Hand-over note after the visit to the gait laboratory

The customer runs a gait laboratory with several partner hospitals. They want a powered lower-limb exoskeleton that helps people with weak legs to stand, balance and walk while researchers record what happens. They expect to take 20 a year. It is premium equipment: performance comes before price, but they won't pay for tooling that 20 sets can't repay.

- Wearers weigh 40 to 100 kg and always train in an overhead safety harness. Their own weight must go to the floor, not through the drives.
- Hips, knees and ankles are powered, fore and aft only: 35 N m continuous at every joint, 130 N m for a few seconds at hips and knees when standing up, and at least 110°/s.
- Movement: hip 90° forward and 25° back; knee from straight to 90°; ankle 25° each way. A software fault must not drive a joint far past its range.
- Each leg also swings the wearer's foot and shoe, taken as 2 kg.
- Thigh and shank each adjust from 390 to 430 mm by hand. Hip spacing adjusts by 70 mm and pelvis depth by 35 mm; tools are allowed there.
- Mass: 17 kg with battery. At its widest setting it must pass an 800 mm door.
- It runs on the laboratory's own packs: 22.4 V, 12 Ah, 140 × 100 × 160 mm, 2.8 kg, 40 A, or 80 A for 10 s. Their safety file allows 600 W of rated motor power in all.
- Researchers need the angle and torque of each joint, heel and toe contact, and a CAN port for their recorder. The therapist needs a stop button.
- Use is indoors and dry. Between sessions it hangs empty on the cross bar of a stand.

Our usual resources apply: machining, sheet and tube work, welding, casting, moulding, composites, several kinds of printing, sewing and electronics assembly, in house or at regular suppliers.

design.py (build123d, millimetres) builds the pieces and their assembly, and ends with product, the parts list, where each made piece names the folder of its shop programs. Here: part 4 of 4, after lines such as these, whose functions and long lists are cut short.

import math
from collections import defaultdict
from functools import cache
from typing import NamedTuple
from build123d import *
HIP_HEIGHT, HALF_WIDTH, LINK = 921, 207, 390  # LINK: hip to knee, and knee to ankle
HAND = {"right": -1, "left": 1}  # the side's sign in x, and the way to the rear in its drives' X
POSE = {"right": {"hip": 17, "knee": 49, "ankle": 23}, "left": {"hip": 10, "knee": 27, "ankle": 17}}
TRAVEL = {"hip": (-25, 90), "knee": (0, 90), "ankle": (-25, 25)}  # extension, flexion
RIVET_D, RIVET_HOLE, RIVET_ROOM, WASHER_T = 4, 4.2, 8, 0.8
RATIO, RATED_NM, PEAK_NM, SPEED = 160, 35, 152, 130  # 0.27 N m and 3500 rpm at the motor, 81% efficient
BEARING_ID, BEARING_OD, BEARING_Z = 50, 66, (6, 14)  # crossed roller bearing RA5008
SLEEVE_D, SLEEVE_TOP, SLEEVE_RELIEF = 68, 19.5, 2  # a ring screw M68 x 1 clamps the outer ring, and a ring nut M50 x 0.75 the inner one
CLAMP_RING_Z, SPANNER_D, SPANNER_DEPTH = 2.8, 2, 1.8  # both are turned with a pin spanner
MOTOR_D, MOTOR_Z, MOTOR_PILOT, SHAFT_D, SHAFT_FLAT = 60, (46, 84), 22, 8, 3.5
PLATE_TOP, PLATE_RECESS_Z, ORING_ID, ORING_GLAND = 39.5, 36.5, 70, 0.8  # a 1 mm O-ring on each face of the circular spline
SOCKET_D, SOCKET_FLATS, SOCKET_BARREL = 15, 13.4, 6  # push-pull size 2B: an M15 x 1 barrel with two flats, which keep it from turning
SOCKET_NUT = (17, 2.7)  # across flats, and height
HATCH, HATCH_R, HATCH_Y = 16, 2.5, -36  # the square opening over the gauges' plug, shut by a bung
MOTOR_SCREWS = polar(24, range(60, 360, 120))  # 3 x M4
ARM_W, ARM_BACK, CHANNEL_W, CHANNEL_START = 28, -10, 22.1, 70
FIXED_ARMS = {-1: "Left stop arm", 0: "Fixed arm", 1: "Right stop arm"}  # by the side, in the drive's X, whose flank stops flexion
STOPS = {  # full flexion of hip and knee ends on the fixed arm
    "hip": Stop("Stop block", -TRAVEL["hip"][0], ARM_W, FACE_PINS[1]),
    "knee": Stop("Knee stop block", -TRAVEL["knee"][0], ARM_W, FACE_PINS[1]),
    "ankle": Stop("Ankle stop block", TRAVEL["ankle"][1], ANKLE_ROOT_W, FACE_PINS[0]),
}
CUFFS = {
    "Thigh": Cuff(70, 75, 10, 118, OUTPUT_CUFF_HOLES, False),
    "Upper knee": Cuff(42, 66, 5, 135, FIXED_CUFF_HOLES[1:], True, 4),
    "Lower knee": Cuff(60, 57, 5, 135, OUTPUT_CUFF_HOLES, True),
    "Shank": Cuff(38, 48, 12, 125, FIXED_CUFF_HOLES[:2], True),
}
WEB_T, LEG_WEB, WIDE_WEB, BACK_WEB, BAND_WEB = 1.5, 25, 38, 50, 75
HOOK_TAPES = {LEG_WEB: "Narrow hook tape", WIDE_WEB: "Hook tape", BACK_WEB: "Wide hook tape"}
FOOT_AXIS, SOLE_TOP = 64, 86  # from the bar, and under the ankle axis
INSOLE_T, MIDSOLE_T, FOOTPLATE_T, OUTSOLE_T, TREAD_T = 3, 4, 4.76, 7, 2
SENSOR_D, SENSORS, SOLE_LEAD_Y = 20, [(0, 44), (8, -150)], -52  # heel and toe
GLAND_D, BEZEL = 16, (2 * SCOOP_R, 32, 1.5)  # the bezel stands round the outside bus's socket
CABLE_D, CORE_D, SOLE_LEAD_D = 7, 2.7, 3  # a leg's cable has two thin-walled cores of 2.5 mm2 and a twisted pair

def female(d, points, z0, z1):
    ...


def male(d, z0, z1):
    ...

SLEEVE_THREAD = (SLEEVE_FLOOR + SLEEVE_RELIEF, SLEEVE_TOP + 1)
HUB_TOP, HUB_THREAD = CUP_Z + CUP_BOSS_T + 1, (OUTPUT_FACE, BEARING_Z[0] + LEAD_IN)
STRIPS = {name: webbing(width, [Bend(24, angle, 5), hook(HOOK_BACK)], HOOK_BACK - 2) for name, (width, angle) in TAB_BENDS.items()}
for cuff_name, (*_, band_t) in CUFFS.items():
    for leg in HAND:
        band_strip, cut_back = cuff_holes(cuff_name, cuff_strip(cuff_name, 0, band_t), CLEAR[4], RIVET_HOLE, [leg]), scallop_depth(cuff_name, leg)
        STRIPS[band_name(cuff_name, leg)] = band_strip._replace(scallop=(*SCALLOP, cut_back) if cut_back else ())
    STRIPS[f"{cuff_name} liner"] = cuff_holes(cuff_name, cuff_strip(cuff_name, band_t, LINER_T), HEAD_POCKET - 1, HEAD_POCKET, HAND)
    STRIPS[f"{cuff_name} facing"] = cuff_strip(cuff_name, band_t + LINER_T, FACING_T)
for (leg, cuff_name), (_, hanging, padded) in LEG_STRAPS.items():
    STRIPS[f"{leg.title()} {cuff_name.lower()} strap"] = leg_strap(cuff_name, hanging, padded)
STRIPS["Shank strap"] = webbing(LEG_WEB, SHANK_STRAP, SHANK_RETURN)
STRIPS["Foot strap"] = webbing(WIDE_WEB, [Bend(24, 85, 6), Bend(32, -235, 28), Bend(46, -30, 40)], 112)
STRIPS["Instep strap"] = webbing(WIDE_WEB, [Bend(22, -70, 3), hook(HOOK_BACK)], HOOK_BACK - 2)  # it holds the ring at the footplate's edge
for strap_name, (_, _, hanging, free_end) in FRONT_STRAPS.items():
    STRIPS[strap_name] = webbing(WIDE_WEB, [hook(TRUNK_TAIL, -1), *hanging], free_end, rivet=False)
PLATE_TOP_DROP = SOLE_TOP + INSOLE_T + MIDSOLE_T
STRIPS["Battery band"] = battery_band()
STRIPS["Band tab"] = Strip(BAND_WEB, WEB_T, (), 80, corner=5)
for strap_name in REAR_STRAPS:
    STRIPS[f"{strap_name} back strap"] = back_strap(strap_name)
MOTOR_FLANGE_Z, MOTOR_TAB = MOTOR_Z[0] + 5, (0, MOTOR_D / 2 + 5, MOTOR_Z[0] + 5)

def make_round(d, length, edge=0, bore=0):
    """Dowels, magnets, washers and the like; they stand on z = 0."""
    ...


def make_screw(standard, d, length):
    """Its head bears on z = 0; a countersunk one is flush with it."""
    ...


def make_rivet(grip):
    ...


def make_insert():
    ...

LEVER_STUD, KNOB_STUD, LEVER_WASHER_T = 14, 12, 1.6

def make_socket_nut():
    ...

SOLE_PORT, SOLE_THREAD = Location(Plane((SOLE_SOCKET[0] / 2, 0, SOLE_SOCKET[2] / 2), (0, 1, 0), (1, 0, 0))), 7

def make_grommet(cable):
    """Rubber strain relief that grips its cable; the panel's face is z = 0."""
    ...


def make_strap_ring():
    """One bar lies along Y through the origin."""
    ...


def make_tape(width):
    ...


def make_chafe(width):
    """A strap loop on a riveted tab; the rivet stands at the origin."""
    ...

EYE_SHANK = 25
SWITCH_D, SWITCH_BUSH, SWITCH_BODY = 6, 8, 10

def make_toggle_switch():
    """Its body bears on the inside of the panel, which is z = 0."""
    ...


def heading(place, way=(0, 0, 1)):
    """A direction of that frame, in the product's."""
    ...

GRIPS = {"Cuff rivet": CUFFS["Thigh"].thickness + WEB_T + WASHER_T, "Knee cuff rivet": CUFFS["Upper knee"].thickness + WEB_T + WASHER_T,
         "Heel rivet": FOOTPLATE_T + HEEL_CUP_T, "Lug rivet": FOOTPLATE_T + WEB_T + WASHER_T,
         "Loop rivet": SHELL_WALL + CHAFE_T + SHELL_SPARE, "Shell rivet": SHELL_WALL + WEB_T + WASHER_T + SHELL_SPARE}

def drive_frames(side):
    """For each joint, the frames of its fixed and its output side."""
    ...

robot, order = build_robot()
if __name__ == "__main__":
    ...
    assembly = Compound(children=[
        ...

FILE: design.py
        *robot.copies("Mount dowel", make_round(5, 14, 0.5)),  # Mount dowel
        *robot.copies("Socket nut", make_socket_nut()),  # Socket nut
        *robot.copies("Switch nut", make_round(9, 2, 0.2, SWITCH_D)),  # Switch nut
        *robot.copies("Gland nut", make_round(22, 4, 0.3, GLAND_D)),  # Gland nut
        *robot.copies("Sole sensor", make_round(SENSOR_D, MIDSOLE_T, 0.5)),  # Sole sensor
        *robot.copies("Main switch", make_toggle_switch()),  # Main switch
        *robot.copies("Narrow loop", make_chafe(LEG_WEB)),  # Narrow loop
        *robot.copies("Strap loop", make_chafe(WIDE_WEB)),  # Strap loop
        *robot.copies("Wide loop", make_chafe(BACK_WEB)),  # Wide loop
        *robot.copies("Strap ring", make_strap_ring()),  # Strap ring
        *robot.copies("Hook tape", make_tape(WIDE_WEB)),  # Hook tape
        *robot.copies("Narrow hook tape", make_tape(LEG_WEB)),  # Narrow hook tape
        *robot.copies("Wide hook tape", make_tape(BACK_WEB)),  # Wide hook tape
        *robot.copies("Insert M4", make_insert()),  # Insert M4
        *robot.copies("Washer M4", make_round(9, WASHER_T, bore=4.3)),  # Washer M4
        *robot.copies("Washer M6", make_round(12, LEVER_WASHER_T, bore=6.4)),  # Washer M6
        *robot.copies("Ankle dowel", make_round(5, 12, 0.5)),  # Ankle dowel
        *robot.copies("Grommet", make_grommet(CABLE_D)),  # Grommet
        *robot.copies("Small grommet", make_grommet(SOLE_LEAD_D)),  # Small grommet
        *robot.copies("Cuff rivet", make_rivet(GRIPS["Cuff rivet"])),  # Cuff rivet
        *robot.copies("Knee cuff rivet", make_rivet(GRIPS["Knee cuff rivet"])),  # Knee cuff rivet
        *robot.copies("Heel rivet", make_rivet(GRIPS["Heel rivet"])),  # Heel rivet
        *robot.copies("Lug rivet", make_rivet(GRIPS["Lug rivet"])),  # Lug rivet
        *robot.copies("Loop rivet", make_rivet(GRIPS["Loop rivet"])),  # Loop rivet
        *robot.copies("Shell rivet", make_rivet(GRIPS["Shell rivet"])),  # Shell rivet
        *robot.copies("Button screw M3x18", make_screw("ISO7380", 3, 18)),  # Button screw M3x18
        *robot.copies("Button screw M3x6", make_screw("ISO7380", 3, 6)),  # Button screw M3x6
        *robot.copies("Button screw M3x8", make_screw("ISO7380", 3, 8)),  # Button screw M3x8
        *robot.copies("Button screw M4x8", make_screw("ISO7380", 4, 8)),  # Button screw M4x8
        *robot.copies("Button screw M5x10", make_screw("ISO7380", 5, 10)),  # Button screw M5x10
        *robot.copies("Button screw M5x16", make_screw("ISO7380", 5, 16)),  # Button screw M5x16
        *robot.copies("Button screw M5x8", make_screw("ISO7380", 5, 8)),  # Button screw M5x8
        *robot.copies("Button screw M6x18", make_screw("ISO7380", 6, 18)),  # Button screw M6x18
        *robot.copies("Cap screw M3x18", make_screw("ISO4762", 3, 18)),  # Cap screw M3x18
        *robot.copies("Cap screw M3x6", make_screw("ISO4762", 3, 6)),  # Cap screw M3x6
        *robot.copies("Cap screw M4x12", make_screw("ISO4762", 4, 12)),  # Cap screw M4x12
        *robot.copies("Cap screw M4x20", make_screw("ISO4762", 4, 20)),  # Cap screw M4x20
        *robot.copies("Cap screw M5x14", make_screw("ISO4762", 5, 14)),  # Cap screw M5x14
        *robot.copies("Cap screw M6x20", make_screw("ISO4762", 6, 20)),  # Cap screw M6x20
        *robot.copies("Set screw M4x8", make_screw("ISO4026", 4, 8)),  # Set screw M4x8
        *robot.copies("Sunk screw M4x14", make_screw("ISO10642", 4, 14)),  # Sunk screw M4x14
        *robot.copies("Tapping screw 2.2x9.5", make_screw("TAPPING", 2.2, 9.5)),  # Tapping screw 2.2x9.5
        *robot.copies("Tapping screw 2.2x6", make_screw("TAPPING", 2.2, 6)),  # Tapping screw 2.2x6
        *robot.copies("Tapping screw 2.9x13", make_screw("TAPPING", 2.9, 13)),  # Tapping screw 2.9x13
        *robot.copies("Tapping screw 2.9x9.5", make_screw("TAPPING", 2.9, 9.5)),  # Tapping screw 2.9x9.5
    ])

    def made(material, finish, *names, **words):
        return {name: {"folder": name.lower().replace(" ", "_"), "material": material, "finish": finish, **words} for name in names}

    def bought(what, finish, material, grams, **words):
        return {"bought": what, "finish": finish, "material": material, "grams": grams, **words}

    STANDARDS = {"Cap": "ISO4762", "Button": "ISO7380", "Sunk": "ISO10642", "Set": "ISO4026", "Tapping": "TAPPING"}
    BLACK, BRIGHT = "#1c1c1e anodised", ("Button screw M5x16", "Button screw M3x18", "Button screw M3x6", "Button screw M3x8", "Tapping screw 2.2x9.5", "Button screw M6x18", "Cap screw M6x20")
    GEAR = "strain wave reducer, short-cup component set size 25 with dowel holes, 160:1, 152 N m momentary"
    MOTOR = "flat brushless motor 60 mm, 24 V 100 W, 0.27 N m, with Hall sensors and two ball bearings"
    BEARING = "crossed roller bearing RA5008 50 x 66 x 8, sealed"
    PUSH_PULL = "size 2B, 12 poles of 7 A, five for each supply pole: 30 V 35 A"
    STOP = "emergency stop button 22 mm with two normally closed contacts, 24 V 3 A"
    layers = lambda kind: [name for name in STRIPS if name.endswith(kind) and name != "Battery band"]
    pieces = {
        **made("aluminium 7075-T6", BLACK, "Housing", *FIXED_ARMS.values(), "Output arm", "Ankle arm", "Extension bar", "Left hip bracket", "Right hip bracket", "Side arm", "Width slider", "Pelvis beam"),
        **made("aluminium 7075-T6", BLACK, "Ankle bracket", "Footplate", "Shell mount", *(stop.piece for stop in STOPS.values()), *layers("band")),
        **made("aluminium 7075-T6", "aluminium", "Clamp sleeve", "Clamp ring", "Output hub", "Motor plate", "Clamp plate", "Shell backing"),
        **made("stainless steel 303", "stainless steel", "Input hub"),
        **made("stainless steel 304", "stainless steel", "Flexspline washer", "Heel cup"),
        **made("aluminium 5052-H32", BLACK, "Junction lid", "Battery cradle"),
        **made("PA12", "black plastic", "Left cone", "Right cone", "Board carrier", "Junction box"),
        **made("PA12", "#c9c9c4 plastic", "Controller box", "Controller lid"),
        **made("PP", "#94828a plastic", "Left shell", "Right shell"),
        **made("PC", "clear", "Board cover"),
        **made("PET", "clear", "Gauge guard", "Slip liner"),
        **made("FR4", "green", "Joint board", "Main board"),
        **made("foam", "#3566b8 foam", *layers("liner")),
        **made("foam", "black foam", "Strap pad", "Insole", "Midsole", "Outsole"),
        **made("rubber", "black rubber", "Tread"),
        **made("fabric", "black fabric", *(name for name in STRIPS if name not in layers("band") + layers("liner"))),
        "Bearing outer": bought(BEARING, "steel", "bearing steel 100Cr6", 43),
        "Bearing inner": bought(BEARING, "steel", "bearing steel 100Cr6", 37),
        "Circular spline": bought(GEAR, "steel", "alloy steel 42CrMo4", 120),
        "Flexspline": bought(GEAR, "steel", "alloy steel 42CrMo4", 35),
        "Wave generator": bought(GEAR, "steel", "bearing steel 100Cr6", 85),
        "Motor stator": bought(MOTOR, "copper", "steel", 207, threads=female(4, MOTOR_SCREWS, MOTOR_Z[0], MOTOR_FLANGE_Z)),
        "Motor bearing": bought(MOTOR, "steel", "bearing steel 100Cr6", 4),
        "Motor rotor": bought(MOTOR, "steel", "steel", 140),
        "Shaft seal": bought("radial shaft seal 14 x 22 x 4", "black rubber", "rubber NBR", 2),
        "O-ring": {"bought": f"ORING {ORING_ID}x1", "material": "rubber NBR"},
        "Strain gauge": bought("foil strain gauge, half bridge 350 ohm", "#c98a2b plastic", "PET", 0.1),
        "Magnet": bought("encoder magnet 6 x 3, NdFeB N35H, diametrically magnetised", "nickel", "steel", 0.6),
        **{name: bought(f"hardened and ground dowel pin ISO 8734, {size}", "steel", "bearing steel 100Cr6", grams)
           for name, size, grams in (("Stop pin", "5 x 14", 2.1), ("Arm dowel", "4 x 12", 1.2), ("Hub dowel", "5 x 12", 1.8), ("Ankle dowel", "5 x 12", 1.8),
                                     ("Flexspline dowel", "3 x 8", 0.4), ("Mount dowel", "5 x 14", 2.1))},
        "Clamp lever": bought("adjustable clamp lever 45 mm with M6 stud", "black paint", "zinc", 32, threads=male(6, 0, -LEVER_STUD)),
        "Clamp knob": bought("star knob 22 mm with M6 stud", "black plastic", "steel", 12, threads=male(6, 0, -KNOB_STUD)),
        "Cable clip": bought("screw-on cable clip 8 mm", "black plastic", "PA6", 2),
        "Socket": bought(f"keyed push-pull socket for back panel mounting, {PUSH_PULL}", "nickel", "brass C360", 15, threads=male(SOCKET_D, SOCKET_BARREL, 0)),
        "Socket nut": bought("hexagon nut M15 x 1 for panel socket, 17 across flats", "nickel", "brass C360", 2.2, threads=female(SOCKET_D, [(0, 0)], 0, SOCKET_NUT[1])),
        "Elbow plug": bought(f"keyed push-pull elbow plug {PUSH_PULL}", "nickel", "brass C360", 45),
        "Sole socket": bought("screw-on sensor socket M8, 3 poles, 30 V 3 A", "black plastic", "PA6", 4,
                              threads=[{"male": False, "d": 8, "pitch": 1, "from": list(SOLE_PORT.position), "to": list((SOLE_PORT * Pos(0, 0, -SOLE_THREAD - 1.5)).position)}]),

        "Sole plug": bought("sensor plug M8, 3 poles, 30 V 3 A", "black plastic", "PA6", 5, threads=[{**male(8, 0, -SOLE_THREAD)[0], "pitch": 1}]),
        "Slot liner": bought("split oval rubber cable bush 22 x 8", "black rubber", "rubber", 0.3),
        "Bung": bought(f"square rubber blanking plug {HATCH} x {HATCH}", "black rubber", "rubber", 1.1),
        **{name: bought(f"snap-in cable strain relief for {d} mm", "black rubber", "rubber", 1) for name, d in (("Grommet", CABLE_D), ("Small grommet", SOLE_LEAD_D))},
        **{f"{name} {half}": bought(f"side-release buckle {width} mm, {half}", "black plastic", "acetal (POM)", width / 5)
           for name, width in (("Buckle", LEG_WEB), ("Wide buckle", WIDE_WEB)) for half in ("socket", "prong")},
        **{name: bought(f"orthotic strap loop {width} mm on a rivet tab", "black plastic", "PA6", 4) for name, width in (("Narrow loop", LEG_WEB), ("Strap loop", WIDE_WEB), ("Wide loop", BACK_WEB))},
        "Strap ring": bought("rectangular strap ring 38 mm", "black plastic", "acetal (POM)", 3),
        **{name: bought(f"sew-on hook tape {width} mm", "black fabric", "fabric", 0.5) for width, name in HOOK_TAPES.items()},
        "Eye bolt": bought("eye bolt M8 x 25, stainless", "stainless steel", "stainless steel 304", 55, threads=male(8, 0, -EYE_SHANK)),
        "Sole sensor": bought("force sensing resistor 20 mm with load puck, 3.3 V", "black plastic", "PET", 1.5),
        "Stop button": bought(STOP, "#d02020 plastic", "PA6", 25),
        "Contact block": bought(STOP, "black plastic", "PA6", 20),
        "Main switch": bought("miniature toggle switch, on-off, 28 V 4 A", "nickel", "brass C360", 5, threads=[{**male(SWITCH_D, 0, SWITCH_BUSH)[0], "pitch": 0.75}]),
        "Switch nut": bought("ring nut M6 x 0.75 for toggle switch", "nickel", "brass C360", 0.5, threads=[{**female(SWITCH_D, [(0, 0)], 0, 2)[0], "pitch": 0.75}]),
        "Cable gland": {"bought": "GLAND M16", "finish": "black plastic", "material": "PA6"},  # with a two-hole insert for the battery's leads
        "Gland nut": bought("gland lock nut M16 x 1.5", "black plastic", "PA6", 1, threads=female(GLAND_D, [(0, 0)], 0, 4)),
        "Battery": bought("LiFePO4 battery pack 22.4 V 12 Ah, 40 A, 80 A for 10 s, with protection circuit and thermistor", "black plastic", "ABS", 2800),
        "Battery plug": bought("keyed battery plug XT90, 90 A", "#e0b020 plastic", "PA6", 8),
        "Insert M4": {"bought": "INSERT M4x6"},
        "Washer M4": {"bought": "ISO7089 M4", "finish": "blackened steel"},
        "Washer M6": {"bought": "ISO7089 M6", "finish": "stainless steel"},
        **{name: {"bought": f"RIVET {RIVET_D}x{grip:.2f}", "finish": "blackened steel"} for name, grip in GRIPS.items()},
        **{name: {"bought": f"{STANDARDS[name.split()[0]]} {name.split()[-1]}", "finish": "stainless steel" if name in BRIGHT else "blackened steel"} for name in robot.places if " screw " in name},
    }
    pieces["Housing"]["threads"] = female(SLEEVE_D, [(0, 0)], *SLEEVE_THREAD)
    pieces["Clamp sleeve"]["threads"] = male(SLEEVE_D, BEARING_Z[1], SLEEVE_TOP)
    pieces["Output hub"]["threads"] = male(BEARING_ID, *HUB_THREAD)
    pieces["Clamp ring"]["threads"] = female(BEARING_ID, [(0, 0)], CLAMP_RING_Z, BEARING_Z[0])

    def stance(right, left):
        """Both legs at these angles of hip, knee and ankle, counted from standing straight."""
        return {f"{side} {joint}": angle - POSE[side][joint] for side, angles in (("right", right), ("left", left)) for joint, angle in zip(TRAVEL, angles)}

    def wearer_load(copy, joint, link, at, way, lever):
        """What the wearer puts on a copy when a drive gives its rated torque at this lever; at and way in a frame of the right leg."""
        frame = drive_frames("right")[joint][link]
        return {"on": copy, "newtons": round(1000 * RATED_NM / lever), "way": heading(frame, way), "at": list((frame * Pos(*at)).position)}

    BALL, KNEE_CUFF = -SENSORS[1][1], CUFFS["Upper knee"]
    CUFF_Y = sum(KNEE_CUFF.screws) / 2
    wearer_loads = [
        wearer_load("Footplate-1", "ankle", 1, (BALL, -PLATE_TOP_DROP, -FOOT_AXIS), (0, 1, 0), BALL),  # pushing off on the ball of the foot
        wearer_load("Upper knee band-1", "knee", 0, (-KNEE_CUFF.behind - KNEE_CUFF.radius, CUFF_Y, ARM_BACK - KNEE_CUFF.radius), (-1, 0, 0), LINK - CUFF_Y),  # the hip lifts the thigh
    ]

    HEEL_STRIKE, MID_STANCE, TOE_OFF, MID_SWING, SITTING = (28, 4, 2), (2, 8, 6), (-16, 30, -18), (24, 62, 6), (88, 88, 0)
    STRIDE = [(HEEL_STRIKE, TOE_OFF), (MID_STANCE, MID_SWING), (TOE_OFF, HEEL_STRIKE), (MID_SWING, MID_STANCE)]

    product = {
        "name": "Exo-H3 powered lower-limb exoskeleton",
        "yearly": 20,
        "pieces": pieces,
        "bodies": dict(robot.bodies),
        # Every machine screw in metal, and the input hub on its shaft, goes in with medium locking compound, which isn't listed
        "joins": robot.joins,
        "joints": robot.joints,
        "stops": robot.stops,
        "couples": robot.couples,
        "drives": robot.drives,
        # Each footbed swings the foot and shoe of a 100 kg wearer; in stance the wearer's weight goes straight through it to the ground.
        "tools": [{"on": f"Insole-{k + 1}", "at": list((drive_frames(side)["ankle"][1] * Pos(-HAND[side] * 50, -SOLE_TOP, -FOOT_AXIS)).position), "payload_kg": 2} for k, side in enumerate(HAND)],
        # Rails: battery 22.4 V, 40 A and 80 A for 10 s, by its 6 mm2 leads and gland to the main board's XT90 inlet and 70 A fuse.
        #   Each leg's motor rail: a 35 A fuse, a soft-starting MOSFET switch and a 40 A relay in series, each opened by its own contact of the stop button,
        #   by the main switch and by the processor; a chopper burns what the motors return above 27.5 V.
        #   A leg draws 15 A with its three drives at rated torque and speed, and 31 A for a few seconds with hip and knee at peak torque in standing up;
        #   that is 89% of its fuse, and both legs' 62 A are 89% of the main one. Its XT60 outlet, 2.5 mm2 cores and 35 A of contacts bear what its fuse passes.
        #   Logic: 5 V 1 A and 3.3 V on the main board, from the main switch; 12 V and 3.3 V 0.2 A on each joint board, by two converters from the motor rail,
        #   and from the 12 V a regulated 5 V 0.1 A for the Hall sensors.
        # Each leg's cable (power pair, CAN pair) runs from the controller (on the right, by the junction box) from socket to socket down the leg;
        #   a 120 ohm resistor in the ankle's bus plug ends the bus. Jacketed cables are drawn as one, and the plugs on the boards are left off
        # The outside bus reaches its socket by three wires: the CAN pair and its ground.
        # In each drive, the socket's wires feed the joint board; its three-phase bridge (5 A, 22 A peak in the phases) and Hall inputs take the motor's;
        #   seven polymer capacitors of 2.9 A each take the bridge's ripple, 11 A at peak; its amplifier takes the gauges' lead; its angle chip faces the magnet. There are no brakes or fans.
        # The ankle's outgoing lead brings the heel and toe sensors to two inputs of the ankle's board.
        # The ankles' boards cap their motors' current at the rated 5 A, so these drives give 35 N m and never their peak.
        "cables": robot.cables,
        "order": order,
        "show": [*({"move": stance(*legs), "seconds": 0.55} for legs in STRIDE * 2), {"move": stance(SITTING, SITTING), "seconds": 1.2}, {"move": stance((0, 0, 0), (0, 0, 0)), "seconds": 1.2}],
        # It is worn. Empty, it hangs by its beam on a laboratory stand, which isn't drawn.
        "stands": False,
        "mounted": ["Pelvis beam-1"],
        "spec": {
            "grams": 17000,
            "volts": 22.4,
            "watts": 600,
            "loads": [{"joint": drive["joint"], "newton_metres": RATED_NM} for drive in robot.drives[:3]] + wearer_loads,  # the left leg is the same
        },
    }
